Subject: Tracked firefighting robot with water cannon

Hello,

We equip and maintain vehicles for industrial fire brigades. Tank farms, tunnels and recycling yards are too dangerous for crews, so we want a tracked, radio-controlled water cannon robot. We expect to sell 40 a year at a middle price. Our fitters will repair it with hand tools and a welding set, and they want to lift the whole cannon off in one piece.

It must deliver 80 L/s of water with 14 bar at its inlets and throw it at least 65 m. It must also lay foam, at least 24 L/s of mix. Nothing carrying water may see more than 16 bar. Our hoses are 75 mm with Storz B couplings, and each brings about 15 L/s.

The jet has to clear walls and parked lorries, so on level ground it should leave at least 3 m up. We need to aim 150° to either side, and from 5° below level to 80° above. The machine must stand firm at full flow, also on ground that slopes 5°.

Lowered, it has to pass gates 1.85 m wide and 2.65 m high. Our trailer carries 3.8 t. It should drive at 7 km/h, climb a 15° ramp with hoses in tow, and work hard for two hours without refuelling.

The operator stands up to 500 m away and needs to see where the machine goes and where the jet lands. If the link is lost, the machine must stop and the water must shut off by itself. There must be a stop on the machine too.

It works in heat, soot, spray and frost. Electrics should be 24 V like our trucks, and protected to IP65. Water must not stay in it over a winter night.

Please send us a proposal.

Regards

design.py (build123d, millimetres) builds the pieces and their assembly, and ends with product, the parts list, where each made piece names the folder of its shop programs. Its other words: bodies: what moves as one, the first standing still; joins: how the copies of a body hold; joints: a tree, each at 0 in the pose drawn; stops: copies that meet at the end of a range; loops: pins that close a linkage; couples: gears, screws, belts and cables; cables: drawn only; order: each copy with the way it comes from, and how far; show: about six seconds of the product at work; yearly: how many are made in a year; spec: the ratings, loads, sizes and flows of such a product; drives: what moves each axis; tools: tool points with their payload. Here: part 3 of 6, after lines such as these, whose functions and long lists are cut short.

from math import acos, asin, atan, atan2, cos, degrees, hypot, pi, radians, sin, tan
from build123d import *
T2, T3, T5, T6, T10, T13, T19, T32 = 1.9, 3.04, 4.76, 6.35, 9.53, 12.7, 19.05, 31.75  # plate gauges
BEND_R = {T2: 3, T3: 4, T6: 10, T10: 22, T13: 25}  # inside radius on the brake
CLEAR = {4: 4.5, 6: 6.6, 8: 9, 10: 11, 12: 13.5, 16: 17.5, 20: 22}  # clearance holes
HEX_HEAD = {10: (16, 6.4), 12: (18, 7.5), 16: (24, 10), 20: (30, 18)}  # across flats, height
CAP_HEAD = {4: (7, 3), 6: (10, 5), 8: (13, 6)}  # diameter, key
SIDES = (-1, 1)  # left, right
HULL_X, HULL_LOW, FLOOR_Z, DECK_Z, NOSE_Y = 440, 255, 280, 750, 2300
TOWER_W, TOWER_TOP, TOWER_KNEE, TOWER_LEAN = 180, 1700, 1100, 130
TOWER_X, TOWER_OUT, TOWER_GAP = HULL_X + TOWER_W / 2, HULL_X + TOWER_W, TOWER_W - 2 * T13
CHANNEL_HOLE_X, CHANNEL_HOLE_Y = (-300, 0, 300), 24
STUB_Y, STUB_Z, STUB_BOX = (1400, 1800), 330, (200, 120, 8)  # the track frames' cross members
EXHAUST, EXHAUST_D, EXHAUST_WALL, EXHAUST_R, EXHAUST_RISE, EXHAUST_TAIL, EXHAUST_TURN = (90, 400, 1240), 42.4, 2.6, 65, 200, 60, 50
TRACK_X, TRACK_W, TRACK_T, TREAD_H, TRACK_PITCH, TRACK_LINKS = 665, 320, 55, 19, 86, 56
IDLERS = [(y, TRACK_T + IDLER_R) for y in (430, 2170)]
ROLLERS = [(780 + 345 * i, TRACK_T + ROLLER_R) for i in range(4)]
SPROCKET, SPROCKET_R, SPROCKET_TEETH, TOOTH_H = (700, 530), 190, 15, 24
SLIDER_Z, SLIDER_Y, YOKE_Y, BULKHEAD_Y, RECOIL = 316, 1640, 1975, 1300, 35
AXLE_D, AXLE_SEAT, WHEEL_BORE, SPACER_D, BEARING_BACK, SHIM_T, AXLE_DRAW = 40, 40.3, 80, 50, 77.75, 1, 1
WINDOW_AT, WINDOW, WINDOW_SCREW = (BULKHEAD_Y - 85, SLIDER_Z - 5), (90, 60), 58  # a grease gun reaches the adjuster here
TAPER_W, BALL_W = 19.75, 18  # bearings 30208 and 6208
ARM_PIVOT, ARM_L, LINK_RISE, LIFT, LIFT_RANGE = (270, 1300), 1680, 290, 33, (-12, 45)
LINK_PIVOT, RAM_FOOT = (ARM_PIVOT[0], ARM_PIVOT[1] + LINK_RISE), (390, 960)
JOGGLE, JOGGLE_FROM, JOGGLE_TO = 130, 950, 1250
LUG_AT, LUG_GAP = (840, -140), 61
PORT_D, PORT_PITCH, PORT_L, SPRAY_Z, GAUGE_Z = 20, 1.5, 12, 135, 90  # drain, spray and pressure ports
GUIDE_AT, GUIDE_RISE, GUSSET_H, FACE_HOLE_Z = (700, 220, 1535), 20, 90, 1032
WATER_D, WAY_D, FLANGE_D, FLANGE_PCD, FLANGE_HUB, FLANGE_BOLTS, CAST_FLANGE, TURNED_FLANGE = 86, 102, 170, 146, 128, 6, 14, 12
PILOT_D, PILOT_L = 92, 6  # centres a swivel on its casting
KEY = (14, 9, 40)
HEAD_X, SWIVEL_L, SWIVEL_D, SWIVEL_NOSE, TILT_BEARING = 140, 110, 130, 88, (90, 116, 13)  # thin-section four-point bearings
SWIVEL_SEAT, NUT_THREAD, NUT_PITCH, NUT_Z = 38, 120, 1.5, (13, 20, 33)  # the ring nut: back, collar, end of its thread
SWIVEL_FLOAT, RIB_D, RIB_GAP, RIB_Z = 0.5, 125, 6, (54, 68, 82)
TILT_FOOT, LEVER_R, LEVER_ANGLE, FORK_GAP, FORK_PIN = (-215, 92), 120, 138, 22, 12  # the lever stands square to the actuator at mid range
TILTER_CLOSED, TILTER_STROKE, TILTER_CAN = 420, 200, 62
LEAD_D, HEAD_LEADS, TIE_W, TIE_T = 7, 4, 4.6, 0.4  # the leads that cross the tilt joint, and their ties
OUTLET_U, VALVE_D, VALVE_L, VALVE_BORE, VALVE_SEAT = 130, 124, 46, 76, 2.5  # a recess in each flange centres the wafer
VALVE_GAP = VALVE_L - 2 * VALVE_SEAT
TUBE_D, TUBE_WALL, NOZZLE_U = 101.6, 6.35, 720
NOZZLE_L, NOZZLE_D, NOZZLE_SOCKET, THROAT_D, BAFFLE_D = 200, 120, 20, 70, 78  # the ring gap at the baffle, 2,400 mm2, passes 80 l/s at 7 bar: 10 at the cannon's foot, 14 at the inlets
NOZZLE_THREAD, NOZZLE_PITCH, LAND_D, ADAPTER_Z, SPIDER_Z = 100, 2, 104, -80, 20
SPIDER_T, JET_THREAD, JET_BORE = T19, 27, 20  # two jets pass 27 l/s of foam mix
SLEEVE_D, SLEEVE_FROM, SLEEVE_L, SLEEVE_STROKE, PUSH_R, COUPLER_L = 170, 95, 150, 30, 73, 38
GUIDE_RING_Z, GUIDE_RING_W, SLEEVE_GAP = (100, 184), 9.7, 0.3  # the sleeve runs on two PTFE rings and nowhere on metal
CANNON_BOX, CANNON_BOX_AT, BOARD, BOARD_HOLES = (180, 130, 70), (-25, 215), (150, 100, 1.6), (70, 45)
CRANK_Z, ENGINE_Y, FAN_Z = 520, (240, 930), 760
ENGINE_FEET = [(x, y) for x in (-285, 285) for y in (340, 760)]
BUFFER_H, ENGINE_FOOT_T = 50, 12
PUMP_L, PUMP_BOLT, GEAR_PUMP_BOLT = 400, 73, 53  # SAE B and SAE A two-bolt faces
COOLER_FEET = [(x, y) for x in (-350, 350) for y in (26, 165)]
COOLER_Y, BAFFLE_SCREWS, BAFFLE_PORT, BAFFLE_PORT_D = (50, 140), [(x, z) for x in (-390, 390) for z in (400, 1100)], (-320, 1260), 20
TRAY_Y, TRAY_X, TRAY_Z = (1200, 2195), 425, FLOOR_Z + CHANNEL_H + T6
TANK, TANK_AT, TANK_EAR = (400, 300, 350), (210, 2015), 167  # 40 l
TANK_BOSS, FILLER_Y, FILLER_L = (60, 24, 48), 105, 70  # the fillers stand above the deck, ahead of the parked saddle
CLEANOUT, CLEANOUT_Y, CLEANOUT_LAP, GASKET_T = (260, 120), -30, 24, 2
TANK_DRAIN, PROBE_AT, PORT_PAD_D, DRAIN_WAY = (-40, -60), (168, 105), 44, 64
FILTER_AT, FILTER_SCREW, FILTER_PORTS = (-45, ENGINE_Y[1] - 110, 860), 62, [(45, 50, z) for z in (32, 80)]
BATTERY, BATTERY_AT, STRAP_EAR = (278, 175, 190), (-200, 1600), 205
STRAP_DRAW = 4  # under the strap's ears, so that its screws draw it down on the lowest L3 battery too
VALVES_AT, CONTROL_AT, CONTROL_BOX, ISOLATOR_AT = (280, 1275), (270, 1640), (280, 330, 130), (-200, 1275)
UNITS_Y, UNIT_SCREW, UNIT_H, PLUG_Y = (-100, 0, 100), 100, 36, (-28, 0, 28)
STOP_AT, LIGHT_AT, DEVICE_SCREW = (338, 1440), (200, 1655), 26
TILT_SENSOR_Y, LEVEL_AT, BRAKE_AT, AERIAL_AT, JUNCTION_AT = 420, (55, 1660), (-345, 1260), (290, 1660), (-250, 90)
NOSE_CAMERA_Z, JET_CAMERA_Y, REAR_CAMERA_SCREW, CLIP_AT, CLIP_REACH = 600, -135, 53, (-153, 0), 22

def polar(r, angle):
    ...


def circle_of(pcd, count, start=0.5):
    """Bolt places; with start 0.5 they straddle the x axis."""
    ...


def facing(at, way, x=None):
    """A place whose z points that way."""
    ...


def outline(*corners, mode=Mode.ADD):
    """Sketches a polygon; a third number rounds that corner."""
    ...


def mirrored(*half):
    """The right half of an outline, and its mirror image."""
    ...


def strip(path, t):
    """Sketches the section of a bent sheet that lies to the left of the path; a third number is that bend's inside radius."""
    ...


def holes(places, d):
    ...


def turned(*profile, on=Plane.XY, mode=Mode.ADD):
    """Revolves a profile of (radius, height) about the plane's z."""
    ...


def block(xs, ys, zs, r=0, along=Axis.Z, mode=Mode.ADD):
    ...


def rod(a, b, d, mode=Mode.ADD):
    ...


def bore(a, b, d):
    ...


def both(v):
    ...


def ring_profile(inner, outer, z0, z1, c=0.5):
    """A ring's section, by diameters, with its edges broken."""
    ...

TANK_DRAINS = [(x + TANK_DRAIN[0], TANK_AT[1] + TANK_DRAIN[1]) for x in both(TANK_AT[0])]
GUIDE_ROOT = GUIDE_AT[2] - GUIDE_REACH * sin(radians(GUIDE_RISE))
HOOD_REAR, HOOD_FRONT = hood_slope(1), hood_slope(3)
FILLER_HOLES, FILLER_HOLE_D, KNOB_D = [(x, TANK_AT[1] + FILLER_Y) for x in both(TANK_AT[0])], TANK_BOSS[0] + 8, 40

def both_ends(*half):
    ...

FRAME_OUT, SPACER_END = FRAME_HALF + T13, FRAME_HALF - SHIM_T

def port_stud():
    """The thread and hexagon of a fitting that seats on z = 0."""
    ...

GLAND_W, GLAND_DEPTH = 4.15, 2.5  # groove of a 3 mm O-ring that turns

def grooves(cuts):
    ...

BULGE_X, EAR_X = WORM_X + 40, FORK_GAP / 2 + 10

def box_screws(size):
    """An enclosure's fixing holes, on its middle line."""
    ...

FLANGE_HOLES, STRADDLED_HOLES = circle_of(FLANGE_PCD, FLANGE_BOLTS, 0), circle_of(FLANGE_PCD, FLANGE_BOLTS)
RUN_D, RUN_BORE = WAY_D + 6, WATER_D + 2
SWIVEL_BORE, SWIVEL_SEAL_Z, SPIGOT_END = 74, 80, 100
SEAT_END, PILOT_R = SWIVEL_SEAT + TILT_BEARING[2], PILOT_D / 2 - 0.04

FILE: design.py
SPIGOT_PROFILE = [(SWIVEL_BORE / 2, -PILOT_L), (PILOT_R - 1, -PILOT_L), (PILOT_R, 1 - PILOT_L), (PILOT_R, 0),
                  (FLANGE_D / 2 - 1, 0), (FLANGE_D / 2, 1), (FLANGE_D / 2, TURNED_FLANGE - 1), (FLANGE_D / 2 - 1, TURNED_FLANGE), (48.5, TURNED_FLANGE),
                  (48.5, SWIVEL_SEAT), (TILT_BEARING[0] / 2, SWIVEL_SEAT), (TILT_BEARING[0] / 2, SEAT_END + 9), (SWIVEL_NOSE / 2 - 0.1, SEAT_END + 11), (SWIVEL_NOSE / 2 - 0.1, SPIGOT_END - 3),
                  (SWIVEL_NOSE / 2 - 1.1, SPIGOT_END), (SWIVEL_BORE / 2, SPIGOT_END)]
SPIGOT_GROOVES = [(SWIVEL_NOSE - 2 * GLAND_DEPTH, SWIVEL_SEAL_Z, GLAND_W), (86.5, SEAT_END, 3.15)]  # O-ring; circlip DIN 471
HOUSING_MOUTH = NUT_Z[1] + 0.5
HOUSING_GROOVES = [(RIB_D, z, RIB_GAP) for z in RIB_Z]
HOUSING_PROFILE = [(NUT_THREAD / 2, HOUSING_MOUTH), (SWIVEL_D / 2 - 1, HOUSING_MOUTH), (SWIVEL_D / 2, HOUSING_MOUTH + 1), (SWIVEL_D / 2, SWIVEL_L - TURNED_FLANGE), (FLANGE_D / 2 - 1, SWIVEL_L - TURNED_FLANGE),
                   (FLANGE_D / 2, SWIVEL_L - TURNED_FLANGE + 1), (FLANGE_D / 2, SWIVEL_L - 1), (FLANGE_D / 2 - 1, SWIVEL_L), (PILOT_R, SWIVEL_L), (PILOT_R, SWIVEL_L + PILOT_L - 1), (PILOT_R - 1, SWIVEL_L + PILOT_L),
                   (WATER_D / 2 - 1, SWIVEL_L + PILOT_L), (WATER_D / 2 - 1, SPIGOT_END + 3), (SWIVEL_NOSE / 2, SPIGOT_END + 3), (SWIVEL_NOSE / 2, SEAT_END + 16), (SWIVEL_NOSE / 2 + 1, SEAT_END + 13),
                   (54, SEAT_END + 13), (54, SEAT_END + SWIVEL_FLOAT), (TILT_BEARING[1] / 2, SEAT_END + SWIVEL_FLOAT), (TILT_BEARING[1] / 2, SWIVEL_SEAT + 0.5),
                   (TILT_BEARING[1] / 2 + 0.5, SWIVEL_SEAT), (NUT_THREAD / 2, SWIVEL_SEAT)]
NUT_PROFILE = [(49, NUT_Z[0] + 1), (50, NUT_Z[0]), (SWIVEL_D / 2 - 1, NUT_Z[0]), (SWIVEL_D / 2, NUT_Z[0] + 1), (SWIVEL_D / 2, NUT_Z[1]), (NUT_THREAD / 2, NUT_Z[1]), (NUT_THREAD / 2, NUT_Z[2]), (57, NUT_Z[2] + 3), (57, SWIVEL_SEAT),
               (54, SWIVEL_SEAT), (54, SWIVEL_SEAT - 3), (49, SWIVEL_SEAT - 3)]
NUT_HOLES, NUT_HOLE_Z, NUT_HOLE = circle_of(SWIVEL_D, 6), (NUT_Z[0] + NUT_Z[1]) / 2, (4, 6)


def bolt_circle(z):
    with Locations(*[(x, y, z) for x, y in FLANGE_HOLES]):
        Hole(CLEAR[8] / 2, TURNED_FLANGE)


def make_swivel_spigot():
    with BuildPart() as spigot:
        turned(*SPIGOT_PROFILE)
        grooves(SPIGOT_GROOVES)
        bolt_circle(TURNED_FLANGE)
    return spigot.part


def make_swivel_housing():
    with BuildPart() as housing:
        turned(*HOUSING_PROFILE)
        grooves(HOUSING_GROOVES)
        bolt_circle(SWIVEL_L)
    return housing.part


def make_swivel_nut():
    """Takes the water's thrust, 10 kN at 16 bar, from the housing into the bearing; holes for a pin spanner"""
    with BuildPart() as nut:
        turned(*NUT_PROFILE)
        for x, y in NUT_HOLES:
            mouth_at = Vector(x, y, NUT_HOLE_Z)
            bore(mouth_at, mouth_at - Vector(x, y).normalized() * NUT_HOLE[1], NUT_HOLE[0])
    return nut.part


def make_tilt_lever():
    """Cranked, so that its root clears the foam branch."""
    with BuildPart() as lever:
        with BuildSketch(Plane.YZ):
            outline((42, 18), (LEVER_R - 8, -18, 15), (LEVER_R + 18, -18, 15), (LEVER_R + 18, 16, 15), (45, 70, 30), (5, 48))
            Circle(RUN_D / 2 + 0.2, mode=Mode.SUBTRACT)
            holes([(LEVER_R, 0)], FORK_PIN)
        extrude(amount=T10 / 2, both=True)
    return lever.part


def make_tilt_actuator():
    """Along y from its foot pin; the motor lies aft of the screw."""
    with BuildPart() as body:
        block(both(FORK_GAP / 2 - 0.3), (-14, 40), both(14), 13, Axis.X)
        turned((0, 32), (30, 32, 5), (30, 255, 5), (17, 255), (17, 345), (10.05, 345), (10.05, 85), (0, 85), on=Plane.ZX)
        block(both(33), (30, 80), (-33, TILTER_CAN + 33), 32, Axis.Y)
        turned((0, 80), (30, 80), (30, 235, 5), (0, 235), on=Plane((0, 0, TILTER_CAN), (0, 0, 1), (0, 1, 0)))
        bore((-20, 0, 0), (20, 0, 0), FORK_PIN + 0.05)
    return body.part


def make_tilt_rod():
    """Along -y from its eye."""
    with BuildPart() as ram:
        rod((0.3 - FORK_GAP / 2, 0, 0), (FORK_GAP / 2 - 0.3, 0, 0), 28)
        rod((0, 0, 0), (0, 90 - TILTER_CLOSED, 0), 20)
        bore((-20, 0, 0), (20, 0, 0), FORK_PIN + 0.05)
    return ram.part


def make_clevis_pin():
    r, grip = FORK_PIN / 2 - 0.02, 2 * EAR_X + 0.2
    with BuildPart() as clevis:
        turned((0, 4), (9, 4), (10, 3), (10, 0), (r, 0), (r, -grip), (5, -grip), (5, -grip - 1.25), (r, -grip - 1.25), (r, -grip - 4), (r - 1, -grip - 5), (0, -grip - 5))
    return clevis.part


def make_e_clip():
    with BuildPart() as clip:
        with BuildSketch():
            Circle(10.2)
            Circle(5, mode=Mode.SUBTRACT)
            outline((0, -4.2), (11, -5), (11, 5), (0, 4.2), mode=Mode.SUBTRACT)
        extrude(amount=1.2)
    return clip.part


def lead_places(pipe, count):
    """Radius and angle of leads that lie side by side on a pipe."""
    r = (pipe + LEAD_D) / 2 + 0.1
    return [(r, degrees((i - (count - 1) / 2) * (LEAD_D + 0.1) / r)) for i in range(count)]


def make_cable_tie(pipe, count):
    """Drawn tight round a pipe and the leads on its +x side"""
    r, last = lead_places(pipe, count)[-1]
    inner, outer = pipe / 2 + 0.03, r + LEAD_D / 2
    leaves = last + degrees(acos((inner - LEAD_D / 2) / r))  # the band runs straight from the outermost lead to the pipe here
    with BuildPart() as tie:
        with BuildSketch():
            for t, mode in ((TIE_T, Mode.ADD), (0, Mode.SUBTRACT)):
                with BuildLine():
                    if count > 1:
                        CenterArc((0, 0), outer + t, -last, 2 * last)
                    for s in SIDES:
                        corner = [Vector(polar(r, s * last)) + Vector(polar(LEAD_D / 2 + t, s * angle)) for angle in (last, (last + leaves) / 2, leaves)]
                        ThreePointArc(*corner)
                        Line(corner[-1], polar(inner + t, s * leaves))
                    CenterArc((0, 0), inner + t, leaves, 360 - 2 * leaves)
                make_face(mode=mode)
        extrude(amount=TIE_W / 2, both=True)
        block((-inner - 4, -inner - 0.1), both(4), both(TIE_W / 2 + 1), 1)
    return tie.part


# ======== Valves and nozzle: z along the jet
VALVE_DRIVE = (-185, -88)


def make_valve_body():
    """Wafer butterfly valve with its quarter-turn actuator toward -y."""
    with BuildPart() as valve:
        rod((0, 0, 0), (0, 0, VALVE_L), VALVE_D)
        rod((0, 0, VALVE_L / 2), (0, VALVE_DRIVE[1], VALVE_L / 2), 28)
        rod((0, VALVE_DRIVE[0], VALVE_L / 2), (0, VALVE_DRIVE[1], VALVE_L / 2), 62)
        bore((0, 0, 0), (0, 0, VALVE_L), VALVE_BORE)
        bore((0, 50, VALVE_L / 2), (0, -75, VALVE_L / 2), 12.1)
    return valve.part


def make_valve_disc():
    """About its stem, open."""
    with BuildPart() as disc:
        Sphere(VALVE_BORE / 2 - 0.05)
        block(both(3), both(VALVE_BORE), both(VALVE_BORE), mode=Mode.INTERSECT)
        rod((0, 49.8, 0), (0, -74.8, 0), 12)
    return disc.part


TUBE_START, TUBE_BORE = OUTLET_U + VALVE_GAP + 8, TUBE_D - 2 * TUBE_WALL
TUBE_L = NOZZLE_U + ADAPTER_Z - TUBE_START
OUTLET_FLANGE_PROFILE = [(VALVE_BORE / 2 + 1, VALVE_SEAT), (VALVE_D / 2 + 0.05, VALVE_SEAT), (VALVE_D / 2 + 0.05, 0), (FLANGE_D / 2 - 1, 0), (FLANGE_D / 2, 1), (FLANGE_D / 2, CAST_FLANGE - 1),
                         (FLANGE_D / 2 - 1, CAST_FLANGE), (TUBE_D / 2 + 0.2, CAST_FLANGE), (TUBE_D / 2 + 0.2, 8), (VALVE_BORE / 2 + 1, 8)]


def make_outlet_flange():
    with BuildPart() as flange:
        turned(*OUTLET_FLANGE_PROFILE)
        with Locations(*[(x, y, CAST_FLANGE) for x, y in FLANGE_HOLES]):
            Hole(CLEAR[8] / 2)
    return flange.part


def make_outlet_tube():
    with BuildPart() as tube:
        with BuildSketch():
            Circle(TUBE_D / 2)
            Circle(TUBE_BORE / 2, mode=Mode.SUBTRACT)
        extrude(amount=TUBE_L)
    return tube.part


VANE_L = 200


def make_stream_vane():
    """Two of these, slotted together, take the swirl out of the jet"""
    with BuildPart() as vane:
        with BuildSketch(Plane.XZ):
            Rectangle(TUBE_BORE - 0.3, VANE_L)
            outline(*mirrored((T3 / 2 + 0.1, 0), (T3 / 2 + 0.1, VANE_L)), mode=Mode.SUBTRACT)
        extrude(amount=T3 / 2, both=True)
    return vane.part


NOZZLE_SEAL_Z, SPIDER_TOP, SPIDER_SEAT, BODY_R = SLEEVE_FROM + 45, SPIDER_Z + SPIDER_T, NOZZLE_THREAD - NOZZLE_PITCH, NOZZLE_D / 2 - SLEEVE_GAP
LAND_R, LAND_END = LAND_D / 2 - 0.05, -5
ADAPTER_PROFILE = [(TUBE_BORE / 2, ADAPTER_Z), (TUBE_BORE / 2 + 2, ADAPTER_Z), (TUBE_D / 2, ADAPTER_Z + 4), (TUBE_D / 2, -NOZZLE_SOCKET - 3), (LAND_R, -NOZZLE_SOCKET - 2), (LAND_R, LAND_END - 2), (LAND_R - 1, LAND_END),
                   (NOZZLE_THREAD / 2, LAND_END), (NOZZLE_THREAD / 2, SPIDER_Z - 1.5), (NOZZLE_THREAD / 2 - 1.5, SPIDER_Z), (TUBE_BORE / 2, SPIDER_Z)]
ADAPTER_GROOVE = (LAND_D - 2 * GLAND_DEPTH, LAND_END - 9, GLAND_W)
NOZZLE_PROFILE = [(LAND_D / 2 + 1, -NOZZLE_SOCKET), (BODY_R - 3, -NOZZLE_SOCKET), (BODY_R, 3 - NOZZLE_SOCKET), (BODY_R, NOZZLE_L - 3), (BODY_R - 1, NOZZLE_L),
                  (THROAT_D / 2 + 12, NOZZLE_L), (THROAT_D / 2, NOZZLE_L - 12), (THROAT_D / 2, 90), (TUBE_BORE / 2, SPIDER_TOP + 5), (TUBE_BORE / 2, SPIDER_TOP), (SPIDER_SEAT / 2, SPIDER_TOP),
                  (SPIDER_SEAT / 2, SPIDER_Z + 2), (NOZZLE_THREAD / 2, SPIDER_Z + 2), (NOZZLE_THREAD / 2, LAND_END + 3), (LAND_D / 2, LAND_END + 1), (LAND_D / 2, 3 - NOZZLE_SOCKET)]
NOZZLE_GROOVES = [(NOZZLE_D - 2 * GLAND_DEPTH, z, w) for z, w in ((NOZZLE_SEAL_Z, GLAND_W), *[(z, GUIDE_RING_W) for z in GUIDE_RING_Z])]
BODY_HOLES, BAFFLE_HOLES, SPANNER_HOLE = [(x, y, 52) for x, y in circle_of(2 * BODY_R, 4)], circle_of(44, 2), (8, 8)  # for pin spanners
SLEEVE_END = SLEEVE_FROM + SLEEVE_L
SLEEVE_PROFILE = [(NOZZLE_D / 2 + 1, SLEEVE_FROM), (SLEEVE_D / 2 - 2, SLEEVE_FROM), (SLEEVE_D / 2, SLEEVE_FROM + 2), (SLEEVE_D / 2, SLEEVE_FROM + 30), (SLEEVE_D / 2 - 12, SLEEVE_END - 20), (SLEEVE_D / 2 - 14, SLEEVE_END),
                  (NOZZLE_D / 2 + 4, SLEEVE_END), (NOZZLE_D / 2, SLEEVE_END - 8), (NOZZLE_D / 2, SLEEVE_FROM + 3)]
BAFFLE_FROM, STUD_L, SPIDER_HOLE, STEM_FLATS = NOZZLE_L - 12, 16, 12.5, (17, 20, 80)  # flats: across, length, middle
STEM_PROFILE = [(0, SPIDER_Z - STUD_L), (5, SPIDER_Z - STUD_L), (6, SPIDER_Z - STUD_L + 1), (6, SPIDER_TOP), (10, SPIDER_TOP), (10, BAFFLE_FROM),
                (6, BAFFLE_FROM), (6, BAFFLE_FROM + STUD_L - 1), (5, BAFFLE_FROM + STUD_L), (0, BAFFLE_FROM + STUD_L)]
BAFFLE_PROFILE = [(0, BAFFLE_FROM), (10, BAFFLE_FROM), (BAFFLE_D / 2, BAFFLE_FROM + 17), (BAFFLE_D / 2, BAFFLE_FROM + 29), (BAFFLE_D / 2 - 2, BAFFLE_FROM + 31), (0, BAFFLE_FROM + 31)]
PUSH_THREAD = 14


def make_nozzle_adapter():
    """Butt-welded to the outlet tube. The nozzle screws on to it, M100 x 2, until it clamps the spider"""
    with BuildPart() as adapter:
        turned(*ADAPTER_PROFILE)
        grooves([ADAPTER_GROOVE])
    return adapter.part


def spanner_hole(at, way):
    """With the drill's point."""
    d, depth = SPANNER_HOLE
    turned((0, 0), (d / 2, 0), (d / 2, depth), (0, depth + 0.3 * d), on=Plane(at, z_dir=way), mode=Mode.SUBTRACT)


def make_nozzle_body():
    with BuildPart() as body:
        turned(*NOZZLE_PROFILE)
        grooves(NOZZLE_GROOVES)
        for x, y, z in BODY_HOLES:
            spanner_hole((x, y, z), (-x, -y, 0))
    return body.part


def make_guide_ring():
    with BuildPart() as ring:
        turned(*ring_profile(NOZZLE_GROOVES[1][0], NOZZLE_D - 0.06, 0.1, GUIDE_RING_W - 0.1, 0.3))
        with Locations(Pos(BODY_R, 0, GUIDE_RING_W / 2) * Rot(45, 0, 0)):  # scarf cut
            Box(10, 3, 3 * GUIDE_RING_W, mode=Mode.SUBTRACT)
    return ring.part


def make_nozzle_spider():
    r = SPIDER_SEAT / 2 - 0.2
    with BuildPart() as spider:
        with BuildSketch():
            Circle(13)
            with PolarLocations(r / 2 + 1, 3):
                Rectangle(r, 12)
            Circle(r, mode=Mode.INTERSECT)
            Circle(SPIDER_HOLE / 2, mode=Mode.SUBTRACT)
        extrude(amount=SPIDER_T)
    return spider.part


def make_nozzle_baffle():
    with BuildPart() as baffle:
        turned(*BAFFLE_PROFILE)
        bore((0, 0, BAFFLE_FROM), (0, 0, BAFFLE_FROM + STUD_L + 4), 12)
        for x, y in BAFFLE_HOLES:
            spanner_hole((x, y, BAFFLE_PROFILE[-1][1]), (0, 0, -1))
    return baffle.part


def make_baffle_stem():
    """A spanner on its flats holds it while the baffle is tightened; a nut draws it into the spider"""
    across, length, z = STEM_FLATS
    with BuildPart() as stem:
        turned(*STEM_PROFILE)
        with Locations(*[(0, y, z) for y in both(across)]):
            Box(2 * across, across, length, mode=Mode.SUBTRACT)
    return stem.part


def make_pattern_sleeve():
    with BuildPart() as sleeve:
        turned(*SLEEVE_PROFILE)
        bore((-PUSH_R, 0, SLEEVE_FROM), (-PUSH_R, 0, SLEEVE_FROM + PUSH_THREAD), 8)
    return sleeve.part


BRACKET_Z = -NOZZLE_SOCKET - 15 - T19
ROD_REACH, ROD_STUD = SLEEVE_FROM - COUPLER_L - BRACKET_Z, 11
JET_CAMERA_SCREWS = [(x, JET_CAMERA_Y) for x in both(DEVICE_SCREW + 14)]


def make_sleeve_bracket():
    """Carries the sleeve's actuator below the tube, and the aiming camera on its left."""
    with BuildPart() as bracket:
        with BuildSketch():
            Circle(TUBE_D / 2 + 16)
            outline((0, -45), (-PUSH_R - 26, -24, 18), (-PUSH_R - 26, 24, 18), (0, 45))
            outline(*mirrored((52, JET_CAMERA_Y - 30, 12), (52, 0)))
            Circle(TUBE_D / 2 + 0.2, mode=Mode.SUBTRACT)
            holes([(-PUSH_R, 0)], 20)
            holes(JET_CAMERA_SCREWS, 6)
            holes([(0, JET_CAMERA_Y)], 22)
        extrude(amount=T19)
    return bracket.part

def make_sleeve_actuator():
    with BuildPart() as body:
        turned((0, -170), (19, -170, 3), (19, 0), (10, 0), (10, T19), (6.05, T19), (6.05, -75), (0, -75))
    return body.part


def make_sleeve_rod():
    with BuildPart() as ram:
        turned((0, SLEEVE_STROKE - 75), (6, SLEEVE_STROKE - 75), (6, ROD_REACH), (4, ROD_REACH), (4, ROD_REACH + ROD_STUD), (0, ROD_REACH + ROD_STUD))
    return ram.part


def make_rod_coupler():
    """Its stud turns by the hexagon and floats 0.5 each way; body and stud are drawn as one"""
    with BuildPart() as coupler:
        rod((0, 0, 0), (0, 0, COUPLER_L - 8), 18)
        with BuildSketch(Plane.XY.offset(COUPLER_L)):
            RegularPolygon(6.5, 6, major_radius=False)
        extrude(amount=-8)
        rod((0, 0, COUPLER_L), (0, 0, COUPLER_L + ROD_STUD), 8)
        bore((0, 0, 0), (0, 0, PUSH_THREAD), 8)
    return coupler.part


# ======== Power unit, tanks and controls
PUMP_HOLES = [(x, CRANK_Z) for x in both(PUMP_BOLT)]
FILTER_HOLES = [[(FILTER_AT[0] + dx, FILTER_AT[1] - depth, FILTER_AT[2]) for depth in (0, 14)] for dx in both(FILTER_SCREW)]
FEET_Z = FLOOR_Z + BUFFER_H
SUCTION_X, CHARGE_Y = -125, 330  # from the pump's flange
SUCTION = facing((SUCTION_X, PUMP_L + 60, 0), (0, *polar(1, 60)), (1, 0, 0)) * Pos(0, 0, 50)


def make_engine():
    rear, front = ENGINE_Y
    with BuildPart() as engine:
        block(both(130), (rear + 40, front - 130), (FLOOR_Z + 25, 430), 25)  # sump
        block(both(175), (rear, front - 100), (420, 620), 20, Axis.Y)
        block(both(135), (rear + 10, front - 110), (620, 880), 15)  # cylinders and head
        block(both(95), (rear + 25, front - 125), (880, 960), 30, Axis.Y)  # rocker cover
        rod((0, front - 110, CRANK_Z), (0, front, CRANK_Z), 400)  # flywheel housing with the pump coupling
        rod((0, rear - 35, CRANK_Z), (0, rear, CRANK_Z), 150)  # crank pulley
        rod((0, rear - 40, FAN_Z), (0, rear + 20, FAN_Z), 120)  # water pump
        for side in SIDES:  # manifolds
            rod((side * 185, rear + 70, 830), (side * 185, front - 170, 830), 70)
            for i in range(4):
                rod((0, rear + 105 + 115 * i, 830), (side * 185, rear + 105 + 115 * i, 830), 44)
        rod((-175, 520, 560), (-275, 520, 560), 90)  # oil filter
        rod((150, front - 125, 600), (150, front - 125, 1000), 12)  # dipstick
        rod((10, front - 165, 960), (10, front - 165, 985), 50)  # oil filler
        for x, y in ENGINE_FEET:
            block(sorted((x * 0.5, x * 1.14)), (y - 40, y + 40), (FEET_Z, FEET_Z + ENGINE_FOOT_T), 10)
            block(sorted((x * 0.5, x * 0.7)), (y - 40, y + 40), (FEET_Z, 440))
            bore((x, y, FEET_Z), (x, y, FEET_Z + ENGINE_FOOT_T), CLEAR[12])
        bore((0, front, CRANK_Z), (0, front - 10, CRANK_Z), 101.6)  # SAE B pilot
        bore((0, front, CRANK_Z), (0, front - 45, CRANK_Z), 22.2)
        for x, z in PUMP_HOLES:
            bore((x, front, z), (x, front - 24, z), 12)
        for mouth_at, floor_at in FILTER_HOLES:
            bore(mouth_at, floor_at, 6)
    return engine.part


def make_engine_fan():
    with BuildPart() as fan:
        rod((0, 0, 0), (0, 0, 40), 130)
        with Locations(*[Rot(0, 0, 360 * i / 7) * Pos(140, 0, 18) * Rot(22, 0, 0) for i in range(7)]):
            Box(170, 80, 4)
    return fan.part


def make_muffler():
    x, y, top = EXHAUST
    with BuildPart() as muffler:
        turned((0, 330), (85, 330, 15), (85, 800, 15), (0, 800), on=Plane((x + 20, 0, 1120), (1, 0, 0), (0, 1, 0)))
        rod((x, y, 1120), (x, y, top), EXHAUST_D + 4)
        rod((185, 700, 865), (160, 700, 1100), 44)
        block((40, 70), (420, 460), (960, 1060))
        bore((x, y, 1200), (x, y, top), EXHAUST_D - 6)
        block(both(300), (600, 800), (800, 868), mode=Mode.SUBTRACT)
    return muffler.part


def make_air_cleaner():
    with BuildPart() as cleaner:
        turned((0, 360), (80, 360, 20), (80, 640), (88, 640), (88, 740, 15), (0, 740), on=Plane((-140, 0, 1090), (1, 0, 0), (0, 1, 0)))
        rod((-185, 520, 865), (-185, 520, 1060), 56)
        block((-65, -35), (420, 460), (960, 1080))
    return cleaner.part


def make_expansion_tank():
    """The coolant is topped up here, behind the grille."""
    with BuildPart() as tank:
        block((-200, -20), (760, 870), (1150, 1240), 12)
        rod((-110, 825, 1240), (-110, 825, 1260), 55)
        block((-65, -35), (770, 800), (960, 1150))
    return tank.part


def make_alternator():
    with BuildPart() as alternator:
        turned((0, 215), (35, 215), (35, 245), (70, 250, 8), (70, 390, 15), (0, 390), on=Plane((240, 0, 700), (1, 0, 0), (0, 1, 0)))
        block((135, 200), (280, 320), (680, 720))
    return alternator.part


def make_starter():
    with BuildPart() as starter:
        rod((-235, 600, 650), (-235, 815, 650), 95)
        rod((-235, 680, 715), (-235, 800, 715), 55)
        block((-200, -135), (740, 800), (630, 670))
    return starter.part


def make_engine_mount():
    with BuildPart() as mount:
        turned((0, -12), (6, -12), (6, 0), (37.5, 0), (37.5, 4), (34, BUFFER_H / 2), (37.5, BUFFER_H - 4), (37.5, BUFFER_H), (6, BUFFER_H), (6, BUFFER_H - 14), (0, BUFFER_H - 14))
    return mount.part


def make_tandem_pump():
    """Along y from its flange."""
    with BuildPart() as pump:
        with BuildSketch(Plane.XZ):
            SlotOverall(2 * PUMP_BOLT + 34, 120)
            holes([(x, 0) for x in both(PUMP_BOLT)], CLEAR[12] + 1)
        extrude(amount=-18)
        rod((0, -9, 0), (0, 0, 0), 101.55)
        rod((0, -41, 0), (0, 0, 0), 22.1)  # splined shaft
        rod((0, 0, 0), (0, 90, 0), 104)
        block(both(90), (85, PUMP_L), (-85, 70), 18, Axis.Y)
        for y in (110, 270):  # proportional controls
            block(both(45), (y, y + 70), (70, 98), 6)
        block((SUCTION_X - 20, -90), (CHARGE_Y - 45, CHARGE_Y), both(20), 4, Axis.Y)  # the charge pump's inlet elbow
        bore((0, PUMP_L, 0), (0, PUMP_L - 7, 0), 82.55)
        for z in both(GEAR_PUMP_BOLT):
            bore((0, PUMP_L, z), (0, PUMP_L - 16, z), 10)
    return pump.part


GEAR_PUMP_L = 115


def make_gear_pump():
    with BuildPart() as pump:
        with BuildSketch(Plane.XZ):
            SlotOverall(2 * GEAR_PUMP_BOLT + 26, 96, rotation=90)
            holes([(0, z) for z in both(GEAR_PUMP_BOLT)], CLEAR[10])
        extrude(amount=-8)
        rod((0, -6, 0), (0, 0, 0), 82.5)
        block(both(45), (8, GEAR_PUMP_L), both(38), 12, Axis.Y)
        block((SUCTION_X - 27, -45), (35, 85), both(25), 4, Axis.X)  # suction tee
        rod((SUCTION_X, 60, 0), SUCTION.position - Vector(0, PUMP_L, 0), 44)
    return pump.part


def make_cooler():
    """Radiator and oil cooler side by side, with the fan's shroud."""
    with BuildPart() as cooler:
        block(both(400), COOLER_Y, (FLOOR_Z, 1170), 10, Axis.Y)
        with Locations(*[(0, COOLER_Y[0], 370 + 24 * i) for i in range(31)]):
            Box(740, 12, 12, mode=Mode.SUBTRACT)
        turned((236, COOLER_Y[1]), (250, COOLER_Y[1]), (240, 185), (236, 185), on=Plane((0, 0, FAN_Z), (1, 0, 0), (0, 1, 0)))
        for x, z in BAFFLE_SCREWS:
            bore((x, COOLER_Y[1], z), (x, COOLER_Y[1] - 16, z), 6)
        for x in both(COOLER_FEET[-1][0]):
            block((x - 30, x + 30), (8, 183), (FLOOR_Z, FLOOR_Z + ENGINE_FOOT_T), 6)
        with Locations(*[(x, y, FLOOR_Z + ENGINE_FOOT_T) for x, y in COOLER_FEET]):
            Hole(CLEAR[12] / 2, ENGINE_FOOT_T)
    return cooler.part


TRAY_SCREWS = [(x, y + dy) for x in CHANNEL_HOLE_X for y, dy in zip(STUB_Y, both(CHANNEL_HOLE_Y))]
TANK_SCREWS = [(x, y) for x in both(TANK[0] / 2 - 30) for y in both(TANK_EAR)]
STRAP_SCREWS = [(BATTERY_AT[0] + x, BATTERY_AT[1]) for x in both(STRAP_EAR)]
VALVE_SCREWS = [(VALVES_AT[0] + x, VALVES_AT[1]) for x in both(108)]
UNIT_SCREWS = [(CONTROL_AT[0] + x, CONTROL_AT[1] + y) for y in UNITS_Y for x in both(UNIT_SCREW)]
ISOLATOR_SCREWS = [(ISOLATOR_AT[0] + x, ISOLATOR_AT[1]) for x in both(DEVICE_SCREW + 20)]
BRAKE_SCREWS = [(BRAKE_AT[0] + x, BRAKE_AT[1]) for x in both(DEVICE_SCREW + 20)]
LEVEL_SCREWS = [(LEVEL_AT[0], LEVEL_AT[1] + y) for y in both(DEVICE_SCREW + 14)]


def make_equipment_tray():
    with BuildPart() as tray:
        with BuildSketch():
            outline(*mirrored((TRAY_X, TRAY_Y[0], 20), (TRAY_X, TRAY_Y[1], 8)))
            holes(TRAY_SCREWS, CLEAR[6])
            holes(TANK_DRAINS, DRAIN_WAY)
            holes([*STRAP_SCREWS, *VALVE_SCREWS, *[(side * TANK_AT[0] + x, TANK_AT[1] + y) for side in SIDES for x, y in TANK_SCREWS]], 6)
            holes([*UNIT_SCREWS, *ISOLATOR_SCREWS, *BRAKE_SCREWS, *LEVEL_SCREWS], 6)
        extrude(amount=-T6)
    return tray.part


def make_tank_base():
    with BuildPart() as base:
        with BuildSketch():
            RectangleRounded(TANK[0] + 14, 2 * TANK_EAR + 26, 8)
            holes(TANK_SCREWS, CLEAR[6])
            holes([TANK_DRAIN], PORT_D + 4)
        extrude(amount=T6)
    return base.part


def make_tank_shell():
    w, deep, h = TANK
    with BuildPart() as shell:
        with BuildSketch(Plane.XZ):
            strip([(w / 2, 0), (w / 2, h), (-w / 2, h), (-w / 2, 0)], T3)
        extrude(amount=deep / 2 - T3, both=True)
        with Locations((0, FILLER_Y, h)):
            Hole(TANK_BOSS[2] / 2 + 1, T3)
        with BuildSketch(Plane.XY.offset(h)):
            with Locations((0, CLEANOUT_Y)):
                RectangleRounded(*CLEANOUT, 15)
            with Locations(PROBE_AT):
                Circle(PORT_D / 2 + 2)
        extrude(amount=-T3, mode=Mode.SUBTRACT)
    return shell.part


CLEANOUT_SCREWS = [(u * (CLEANOUT[0] + CLEANOUT_LAP) / 2, v * (CLEANOUT[1] + CLEANOUT_LAP) / 2) for u, v in mirrored((1 / 3, -1), (1, -1), (1, 0), (1, 1), (1 / 3, 1))]


def cleanout_plate(t, hole, opening=True):
    with BuildPart() as plate:
        with BuildSketch():
            RectangleRounded(CLEANOUT[0] + 2 * CLEANOUT_LAP, CLEANOUT[1] + 2 * CLEANOUT_LAP, CLEANOUT_LAP / 2)
            if opening:
                RectangleRounded(*CLEANOUT, 15, mode=Mode.SUBTRACT)
            holes(CLEANOUT_SCREWS, hole)
        extrude(amount=t)
    return plate.part


def make_tank_ring():
    """Round the hand hole, which reaches both sides of the baffle. The shell closes its threads from below."""
    return cleanout_plate(T10, 6)


def make_tank_gasket():
    return cleanout_plate(GASKET_T, CLEAR[6])


def make_tank_cover():
    return cleanout_plate(T6, CLEAR[6], False)


def make_port_pad():
    """M20 x 1.5: under a tank for its drain plug, on top for its level probe."""
    with BuildPart() as pad:
        with BuildSketch():
            Circle(PORT_PAD_D / 2)
            Circle(PORT_D / 2, mode=Mode.SUBTRACT)
        extrude(amount=T13)
    return pad.part


def make_drain_plug():
    with BuildPart() as plug:
        turned((0, -PORT_L), (PORT_D / 2, -PORT_L), (PORT_D / 2, 0), (12.5, 0), (12.5, 4), (0, 4))
        hex_socket(10, 4, 7.5)
    return plug.part


def make_level_probe():
    with BuildPart() as probe:
        port_stud()
        rod((0, 0, 0), (0, 0, -TANK[2]), 12)
    return probe.part


def make_tank_end(ports):
    w, _, h = TANK
    with BuildPart() as end:
        with BuildSketch(Plane.XZ):
            outline(*mirrored((w / 2, 0), (w / 2, h, BEND_R[T3] + T3)))
            if ports:
                holes(TANK_PORTS, DIP_D - 2 * DIP_WALL)
        extrude(amount=T3 / 2, both=True)
    return end.part


TANK_PORTS = mirrored((85, 270))  # suction and return, each with a dip pipe
TANK_BOSS_PROFILE = ring_profile(TANK_BOSS[2], TANK_BOSS[0], 0, TANK_BOSS[1])
FILLER_BORE = TANK_BOSS[2] - 4
FILLER_PROFILE = [(FILLER_BORE / 2, 0), (TANK_BOSS[0] / 2, 0), (TANK_BOSS[0] / 2, FILLER_L - 1), (TANK_BOSS[0] / 2 - 1, FILLER_L), (TANK_BOSS[2] / 2, FILLER_L), (TANK_BOSS[2] / 2, FILLER_L - TANK_BOSS[1]),
                  (FILLER_BORE / 2, FILLER_L - TANK_BOSS[1])]


def make_tank_boss():
    with BuildPart() as boss:
        turned(*TANK_BOSS_PROFILE)
    return boss.part


def make_filler_neck():
    with BuildPart() as neck:
        turned(*FILLER_PROFILE)
    return neck.part


def make_tank_baffle():
    """Stands between the dip pipes, so that what returns goes round by the front."""
    _, deep, h = TANK
    with BuildPart() as baffle:
        with BuildSketch(Plane.YZ):
            outline((5 - deep / 2, 0), (deep / 2 - 60, 0), (deep / 2 - 60, h - 60, 10), (5 - deep / 2, h - 60, 10))
        extrude(amount=T3 / 2, both=True)
    return baffle.part


DIP_D, DIP_WALL, DIP_R = 42.4, 2.6, 65
DIP_PATH = [(T3 - TANK[1] / 2, TANK_PORTS[0][1]), (15, TANK_PORTS[0][1]), (15, 45)]


def make_dip_pipe():
    """Leads a port down to the tank's floor."""
    with BuildPart() as pipe:
        with BuildLine(Plane.YZ):
            FilletPolyline(*DIP_PATH, radius=DIP_R)
        with BuildSketch(Plane((0, *DIP_PATH[0]), z_dir=(0, 1, 0))):
            Circle(DIP_D / 2)
            Circle(DIP_D / 2 - DIP_WALL, mode=Mode.SUBTRACT)
        sweep()
    return pipe.part


def make_suction_strainer():
    """Its collar clamps on the dip pipe's end; the mesh in its windows is left undrawn"""
    r, way = DIP_D / 2, DIP_D / 2 - DIP_WALL
    with BuildPart() as strainer:
        turned((0, -30), (50, -30, 4), (50, 0, 4), (r + 2, 0), (r + 2, 12), (r, 12), (r, 0), (way, 0), (way, -1), (49, -1, 3), (49, -29, 3), (0, -29))
        rod((r + 4, -9, 7), (r + 4, 9, 7), 7)  # the clamp's screw
        with Locations((0, 0, -15)):
            with PolarLocations(50, 12):
                Box(6, 18, 16, mode=Mode.SUBTRACT)
    return strainer.part


def make_return_filter():
    """On the engine's front, behind the grille; y up. Its can unscrews downward."""
    with BuildPart() as unit:
        device_foot(FILTER_SCREW, 36)
        block(both(45), (0, 30), (0, 8))
        block(both(45), (25, 75), (0, 110), 8, Axis.X)
        turned((0, -105), (47, -105, 10), (47, 25), (0, 25), on=Plane((0, 0, 60), (1, 0, 0), (0, 1, 0)))
    return unit.part


def make_filler_cap():
    with BuildPart() as cap:
        turned((0, -16), (TANK_BOSS[2] / 2, -16), (TANK_BOSS[2] / 2, 0), (34, 0), (34, 30, 6), (0, 30))
        with Locations((0, 0, 15)):
            with PolarLocations(37, 10):
                Cylinder(6, 30, mode=Mode.SUBTRACT)
    return cap.part


NIPPLE_L = 40


def make_tank_nipple(way):
    """way: its bore. The pumps' 62 l/min pass the suction nipple's 36 at 1 m/s."""
    with BuildPart() as nipple:
        turned((0, -16), (TANK_BOSS[2] / 2, -16), (TANK_BOSS[2] / 2, 0), (way / 2 + 2, 0), (way / 2 + 2, NIPPLE_L), (0, NIPPLE_L))
        with BuildSketch():
            RegularPolygon(27.5, 6, major_radius=False)
        extrude(amount=12)
        bore((0, 0, -16), (0, 0, NIPPLE_L), way)
    return nipple.part


BATTERY_POLES = (110, 55)


def make_battery():
    w, deep, h = BATTERY
    with BuildPart() as battery:
        block(both(w / 2), both(deep / 2), (0, h), 6)
        for x in both(BATTERY_POLES[0]):
            block((x - 30, x + 30), (BATTERY_POLES[1] - 28, deep / 2), (h - 20, h), mode=Mode.SUBTRACT)
            rod((x, BATTERY_POLES[1], h - 20), (x, BATTERY_POLES[1], h), 18)
    return battery.part


def make_battery_strap():
    _, deep, h = BATTERY
    ear = T6 + STRAP_DRAW
    with BuildPart() as strap:
        with BuildSketch(Plane.YZ):
            strip([(-STRAP_EAR - 15, ear), (-deep - 5, ear), (-deep - 5, h), (deep + 5, h), (deep + 5, ear), (STRAP_EAR + 15, ear)], T3)
        extrude(amount=30, both=True)
        with Locations(*[(0, y, ear + T3) for y in both(STRAP_EAR)]):
            Hole(CLEAR[6] / 2, T3)
    return strap.part


def make_battery_frame():
    """Lies round the feet of both batteries."""
    w, deep, _ = BATTERY
    with BuildPart() as frame:
        with BuildSketch():
            RectangleRounded(w + 32, 2 * STRAP_EAR + 30, 10)
            RectangleRounded(w + 1, 2 * deep + 1, 4, mode=Mode.SUBTRACT)
            holes([(0, y) for y in both(STRAP_EAR)], CLEAR[6])
        extrude(amount=T6)
    return frame.part


def make_valve_block():
    with BuildPart() as valves:
        block(both(122), both(30), (0, 6), 6)
        block(both(90), both(55), (0, 110), 4)
        for x in (-55, 0, 55):  # solenoids and the relief valve
            rod((x, 55, 60), (x, 85, 60), 40)
        with Locations(*[(x - VALVES_AT[0], 0, 6) for x, _ in VALVE_SCREWS]):
            Hole(CLEAR[6] / 2, 6)
    return valves.part


def lid_screws(size):
    return [(x, y) for x in both(size[0] / 2 - 7) for y in both(size[1] / 2 - 7)]


def enclosure(size, glands):
    """A die-cast box with a boss in each corner; glands: (place, way out) of its cable entries."""
    w, deep, h = size
    block(both(w / 2), both(deep / 2), (0, h), 7)
    block(both(w / 2 - 4), both(deep / 2 - 4), (4, h), 4, mode=Mode.SUBTRACT)
    for x, y in lid_screws(size):
        rod((x, y, 0), (x, y, h), 12)
        bore((x, y, h), (x, y, h - 14), 4)
    for at, way in glands:
        rod(at, Vector(at) + Vector(way) * 18, 24)
        bore(Vector(at) - Vector(way) * 5, Vector(at) + Vector(way) * 18, 15)


def make_box_lid(size):
    with BuildPart() as lid:
        block(both(size[0] / 2), both(size[1] / 2), (0, 4), 7)
        with Locations(*[(x, y, 4) for x, y in lid_screws(size)]):
            Hole(CLEAR[4] / 2)
    return lid.part


CONTROL_GLANDS = [((-CONTROL_BOX[0] / 2, y, 100), (-1, 0, 0)) for y in [unit + plug for unit in UNITS_Y for plug in PLUG_Y]]
CONTROL_GLANDS += [((x, y, 72), way) for (x, y, _), way in (CONTROL_GLANDS[i] for i in (0, 2, 7, 8, 1, 4))]  # brake valve, hull inclinometer, aerial, rear camera, link inclinometer, right stop button
BOARD_Z, GLAND_Z, PLUG_H = 14, 57, 13
BOARD_PLUGS, BOARD_INLET, BOARD_ENCODER = [(x, 26) for x in (-56, -28, 0, 28, 56)], (-50, -8), (56, -30)  # foam valve, water valve, sleeve, tilt, pan; supply; pan encoder
CANNON_GLANDS = [((x, CANNON_BOX[1] / 2, GLAND_Z), (0, 1, 0)) for x, _ in BOARD_PLUGS] + [((s * CANNON_BOX[0] / 2, y, GLAND_Z), (s, 0, 0)) for s, (_, y) in zip(SIDES, (BOARD_INLET, BOARD_ENCODER))]
BOARD_SCREWS = [(x, y) for x in (0, *both(BOARD_HOLES[0])) for y in both(BOARD_HOLES[1])]


def make_control_box():
    with BuildPart() as box:
        enclosure(CONTROL_BOX, CONTROL_GLANDS)
        with Locations(*[(x - CONTROL_AT[0], y - CONTROL_AT[1], 4) for x, y in UNIT_SCREWS]):
            Hole(CLEAR[6] / 2, 4)
    return box.part


def make_cannon_box():
    with BuildPart() as box:
        enclosure(CANNON_BOX, CANNON_GLANDS)
        for x, y in BOARD_SCREWS:
            rod((x, y, 0), (x, y, BOARD_Z), 9)
            bore((x, y, BOARD_Z), (x, y, BOARD_Z - 13), 4)
        with Locations(*[(x, y, 4) for x, y in box_screws(CANNON_BOX)]):
            Hole(CLEAR[6] / 2, 4)
    return box.part


def make_cannon_board():
    with BuildPart() as board:
        with BuildSketch():
            Rectangle(*BOARD[:2])
            holes(BOARD_SCREWS, 4.3)
        extrude(amount=BOARD[2])
    return board.part


def make_control_unit(height, fins):
    """A sealed module on two feet, with three keyed sockets on top."""
    with BuildPart() as unit:
        block(both(UNIT_SCREW + 10), both(14), (0, 5), 5)
        block(both(UNIT_SCREW - 14), both(42), (0, height), 8)
        for y in PLUG_Y:
            block((-70, -40), (y - 11, y + 11), (height, height + 12), 3)
        for i in range(fins):
            block((-20 + 16 * i, -16 + 16 * i), both(36), (height, height + 8))
        with Locations(*[(x, 0, 5) for x in both(UNIT_SCREW)]):
            Hole(CLEAR[6] / 2, 5)
    return unit.part


def device_foot(screw, w):
    """The two-hole foot of a small fitting, 8 thick."""
    block(both(screw + 9), both(w / 2), (0, 8), 6)
    with Locations(*[(x, 0, 8) for x in both(screw)]):
        Hole(CLEAR[6] / 2, 8)


def make_isolator():
    deck = DECK_Z - TRAY_Z
    with BuildPart() as isolator:
        device_foot(DEVICE_SCREW + 20, 60)
        block(both(34), both(34), (0, 200), 8)
        rod((0, 0, 200), (0, 0, deck - 15), 16)
        rod((0, 0, deck - 15), (0, 0, deck + 15), KNOB_D)
        block(both(19), both(5), (deck + 15, deck + 40), 4)
    return isolator.part


def make_brake_valve():
    with BuildPart() as valve:
        device_foot(DEVICE_SCREW + 20, 40)
        block(both(36), both(25), (0, 60), 3)
        rod((-14, 0, 60), (-14, 0, 120), 36)
    return valve.part


def make_stop_station():
    with BuildPart() as station:
        device_foot(DEVICE_SCREW + 20, 24)
        block(both(36), both(34), (0, 52), 6)
    return station.part


def make_stop_button():
    with BuildPart() as button:
        turned((0, 52), (14.5, 52), (14.5, 63), (9, 63), (9, 72), (20, 72), (20, 91, 9), (0, 91))
    return button.part


def make_work_light(side):
    with BuildPart() as light:
        device_foot(DEVICE_SCREW, 24)
        block(both(10), (-12, 30), (0, 45), 4)
        turned((0, -28), (24, -28, 10), (36, 10), (36, 24), (0, 28), on=Plane((0, 50, 42), (0, 1, 0), (-side, 0, 0)))
    return light.part


def make_camera():
    with BuildPart() as camera:
        device_foot(DEVICE_SCREW + 14, 50)
        block(both(28), both(28), (0, 60), 8)
        turned((0, 60), (20, 60), (20, 76), (16, 76), (15, 70), (0, 72))
    return camera.part


def make_rear_camera():
    """An eyeball in a bright bezel, turned to look astern."""
    centre = Vector(0, 0, 16)
    with BuildPart() as camera:
        with Locations(centre):
            Sphere(22)
        rod(centre, centre + HOOD_REAR.to_local_coords(HOOD_REAR.origin - Vector(0, 24, 0)), 20)
        block(both(30), both(30), (-10, 4), mode=Mode.SUBTRACT)
        device_foot(REAR_CAMERA_SCREW, 55)
    return camera.part


def make_aerial():
    with BuildPart() as aerial:
        device_foot(DEVICE_SCREW, 24)
        block(both(13), (-13, 30), (0, 40), 4)
        turned((0, 30), (9, 30), (7, 70), (3, 80), (2, 620), (0, 620), on=Plane((0, 0, 26), (1, 0, 0), (0, 1, 0)))
    return aerial.part


def make_junction_box():
    with BuildPart() as junction:
        device_foot(DEVICE_SCREW + 44, 30)
        block(both(60), both(40), (0, 55), 8)
    return junction.part


def make_inclinometer():
    with BuildPart() as sensor:
        device_foot(DEVICE_SCREW + 14, 40)
        block(both(28), both(24), (0, 28), 5)
    return sensor.part


def make_p_clip():
    """Takes the pull of the two leads that follow the pan."""
    with BuildPart() as clip:
        block((-CLIP_REACH, 8), both(7.5), (0, 2))
        rod((-CLIP_REACH, -7.5, 11), (-CLIP_REACH, 7.5, 11), 21)
        bore((-CLIP_REACH, -8, 11), (-CLIP_REACH, 8, 11), 17)
        bore((0, 0, 0), (0, 0, 2), CLEAR[6])
    return clip.part


# ======== Standard parts
def make_hex_bolt(d, length):
    flats, height = HEX_HEAD[d]
    with BuildPart() as bolt:
        with BuildSketch():
            RegularPolygon(flats / 2, 6, major_radius=False)
        extrude(amount=height)
        rod((0, 0, 0), (0, 0, -length), d)
    return bolt.part


def make_hex_nut(d, flats, height):
    with BuildPart() as nut:
        with BuildSketch():
            RegularPolygon(flats / 2, 6, major_radius=False)
            Circle(d / 2, mode=Mode.SUBTRACT)
        extrude(amount=height)
    return nut.part


def hex_socket(key, top, depth):
    with BuildSketch(Plane.XY.offset(top)) as socket:
        RegularPolygon(key / 2, 6, major_radius=False)
    extrude(socket.sketch, -depth, mode=Mode.SUBTRACT)


def make_cap_screw(d, length):
    head, key = CAP_HEAD[d]
    with BuildPart() as screw:
        turned((0, -length), (d / 2, -length), (d / 2, 0), (head / 2, 0), (head / 2, d), (0, d))
        hex_socket(key, d, 0.55 * d)
    return screw.part


def make_button_screw(length):
    with BuildPart() as screw:
        turned((0, -length), (3, -length), (3, 0), (5.25, 0), (5.25, 0.5), (4.3, 2.1), (2.6, 3.3), (0, 3.3))
        hex_socket(4, 3.3, 2.1)
    return screw.part


def make_clinch_nut():
    with BuildPart() as nut:
        turned((3, -0.9), (4.35, -0.9), (4.35, 0), (5.5, 0), (5.5, 4), (3, 4))
    return nut.part


def make_dowel(d, length):
    with BuildPart() as dowel:
        Cylinder(d / 2, length, align=(Align.CENTER, Align.CENTER, Align.MIN))
        chamfer(dowel.edges().filter_by(GeomType.CIRCLE), d / 10)
    return dowel.part


def make_grease_nipple():
    with BuildPart() as nipple:
        turned((0, -5.5), (3, -5.5), (3, 3), (2.2, 5.5), (3.25, 7.5), (2, 10.5), (0, 10.5))
        with BuildSketch():
            RegularPolygon(3.5, 6, major_radius=False)
        extrude(amount=3)
    return nipple.part


def make_shim():
    with BuildPart() as shim:
        with BuildSketch():
            Circle(SPACER_D / 2)
            Circle(AXLE_D / 2 + 0.05, mode=Mode.SUBTRACT)
        extrude(amount=SHIM_T)
    return shim.part


def make_ring(inner, outer, width):
    """A bush, a seal, or one ring of a ball bearing; it stands on z = 0."""
    with BuildPart() as ring:
        turned(*ring_profile(inner, outer, 0, width, 0.4))
    return ring.part


def bearing_rings(inner, outer, width):
    """The inner and the outer ring; the balls and seals go with the outer."""
    land = inner + 0.3 * (outer - inner)
    with BuildPart() as inside:
        turned(*both_ends((land / 2 + 1.5, width / 5), (land / 2, width / 5), (land / 2, width / 2), (inner / 2 + 0.5, width / 2), (inner / 2, width / 2 - 0.5)), on=Plane.XY.offset(width / 2))
    with BuildPart() as outside:
        seal = outer / 2 - 0.15 * (outer - inner)
        turned(*both_ends((outer / 2, width / 2 - 0.5), (outer / 2 - 0.5, width / 2), (seal, width / 2), (seal, width / 2 - 0.6), (land / 2 + 0.03, width / 2 - 0.6), (land / 2 + 0.03, width / 5 + 0.03),
                          (land / 2 + 1.53, width / 5 + 0.03)), on=Plane.XY.offset(width / 2))
    return inside.part, outside.part


def make_taper_cup():
    with BuildPart() as cup:
        turned((32.4, 0), (39, 0), (40, 1), (40, 16), (36.3, 16))
    return cup.part


def make_taper_cone():
    """With its rollers drawn as one cone."""
    with BuildPart() as cone:
        turned((20, 1.75), (32.8, 1.75), (36.27, 16), (29, 17.5), (29, TAPER_W), (21, TAPER_W), (20, TAPER_W - 1))
    return cone.part


def make_o_ring(inner, cord):
    with BuildPart() as ring:
        Torus((inner + cord) / 2, cord / 2)
    return ring.part


def make_circlip(groove, thickness):
    with BuildPart() as clip:
        with BuildSketch():
            with Locations((-2, 0)):
                Circle(groove / 2 + 7)
            Circle(groove / 2, mode=Mode.SUBTRACT)
            with Locations((groove / 2, 0)):
                Rectangle(30, 6, mode=Mode.SUBTRACT)
        extrude(amount=thickness)
    return clip.part


def make_grommet(hole, plate, grip=0):
    """grip: how far the bore is under the size of a neck that it seals on."""
    r, half = hole / 2, plate / 2
    with BuildPart() as grommet:
        turned(*both_ends((r, half), (r + 2, half), (r + 2, half + 3), (r - 4 - grip / 2, half + 3, 2)))
    return grommet.part


def make_wheel_key():
    with BuildPart() as key:
        with BuildSketch(Plane.YZ):
            SlotOverall(KEY[2], KEY[0], rotation=90)
        extrude(amount=KEY[1])
    return key.part


# ======== Where things stand. Lists run left side first.
UP, DOWN, FORE, AFT, RIGHT, LEFT = (0, 0, 1), (0, 0, -1), (0, 1, 0), (0, -1, 0), (1, 0, 0), (-1, 0, 0)
FLIP, ACROSS = Rot(180, 0, 0), Rot(0, 90, 0)


def outward(side, x, y, z):
    """On that side at x, with z pointing outward and y up."""
    return facing((side * x, y, z), (side, 0, 0), (0, side, 0))


def inward(side, x, y, z):
    return facing((side * x, y, z), (-side, 0, 0), (0, -side, 0))


def spots(place, points, z=0):
    return [place * Pos(x, y, z) for x, y in points]


def feet(place, screw):
    return spots(place, [(x, 0) for x in both(screw)], 8)


def collars(pivots):
    return [place for s in SIDES for x, y, z in pivots for place in (outward(s, x - TOWER_W / 2, y, z), inward(s, x + TOWER_W / 2, y, z))]


def where(place, *point):
    return tuple(round(v, 3) for v in (place * Pos(*point)).position)


def heading(place, *way):
    return tuple(round(v, 6) for v in (place * Pos(*way)).position - place.position)


def slope(a, b):
    return degrees(atan2(b[1] - a[1], b[0] - a[0]))


WHEELS = [*IDLERS, *ROLLERS]
HUBS = {(s, i): facing((s * TRACK_X, *WHEELS[i]), (s, 0, 0), (0, 0, -s)) for s in SIDES for i in range(len(WHEELS))}
HUB_ENDS = {key: [hub * FLIP, hub] for key, hub in HUBS.items()}  # inner, outer
IDLER_ENDS = [end for (s, i), ends in HUB_ENDS.items() if i < len(IDLERS) for end in ends]
ROLLER_ENDS = [end for (s, i), ends in HUB_ENDS.items() if i >= len(IDLERS) for end in ends]
DRIVES = [facing((s * TRACK_X, *SPROCKET), (s, 0, 0), (0, 0, -s)) for s in SIDES]
ADJUSTERS = [facing((s * TRACK_X, BULKHEAD_Y + T19, SLIDER_Z), FORE, RIGHT) for s in SIDES]
WEB_Z = [SLIDER_Z + dz for dz in both((STUB_BOX[1] + 2 + T10) / 2)]
WINDOWS = [outward(s, TRACK_X + FRAME_OUT, *WINDOW_AT) for s in SIDES]
HOSE_GUIDES = [Pos(s * TOWER_OUT, GUIDE_AT[1], GUIDE_ROOT) * Rot(0, 0, 90 - 90 * s) for s in SIDES]

HAND = {-1: Rot(0, 180, 0), 1: Location()}  # the left beam is the right one turned over
ARMS = {s: Pos(s * TOWER_X, *ARM_PIVOT) * Rot(LIFT, 0, 0) for s in SIDES}
LINKS = {s: Pos(s * TOWER_X, *LINK_PIVOT) * Rot(LIFT, 0, 0) for s in SIDES}
BOSSES = [beam[s] * Pos(s * JOGGLE * tip, ARM_L * tip, 0) * ACROSS for s in SIDES for beam in (ARMS, LINKS) for tip in (0, 1)]
TIP, ROD_EYE = where(ARMS[1], 0, ARM_L, 0)[1:], where(ARMS[1], 0, *LUG_AT)[1:]
RAMS = {s: Pos(s * TOWER_X, *RAM_FOOT) * Rot(slope(RAM_FOOT, ROD_EYE), 0, 0) for s in SIDES}
RAM_L = hypot(ROD_EYE[0] - RAM_FOOT[0], ROD_EYE[1] - RAM_FOOT[1])
SADDLE = Pos(0, *TIP)
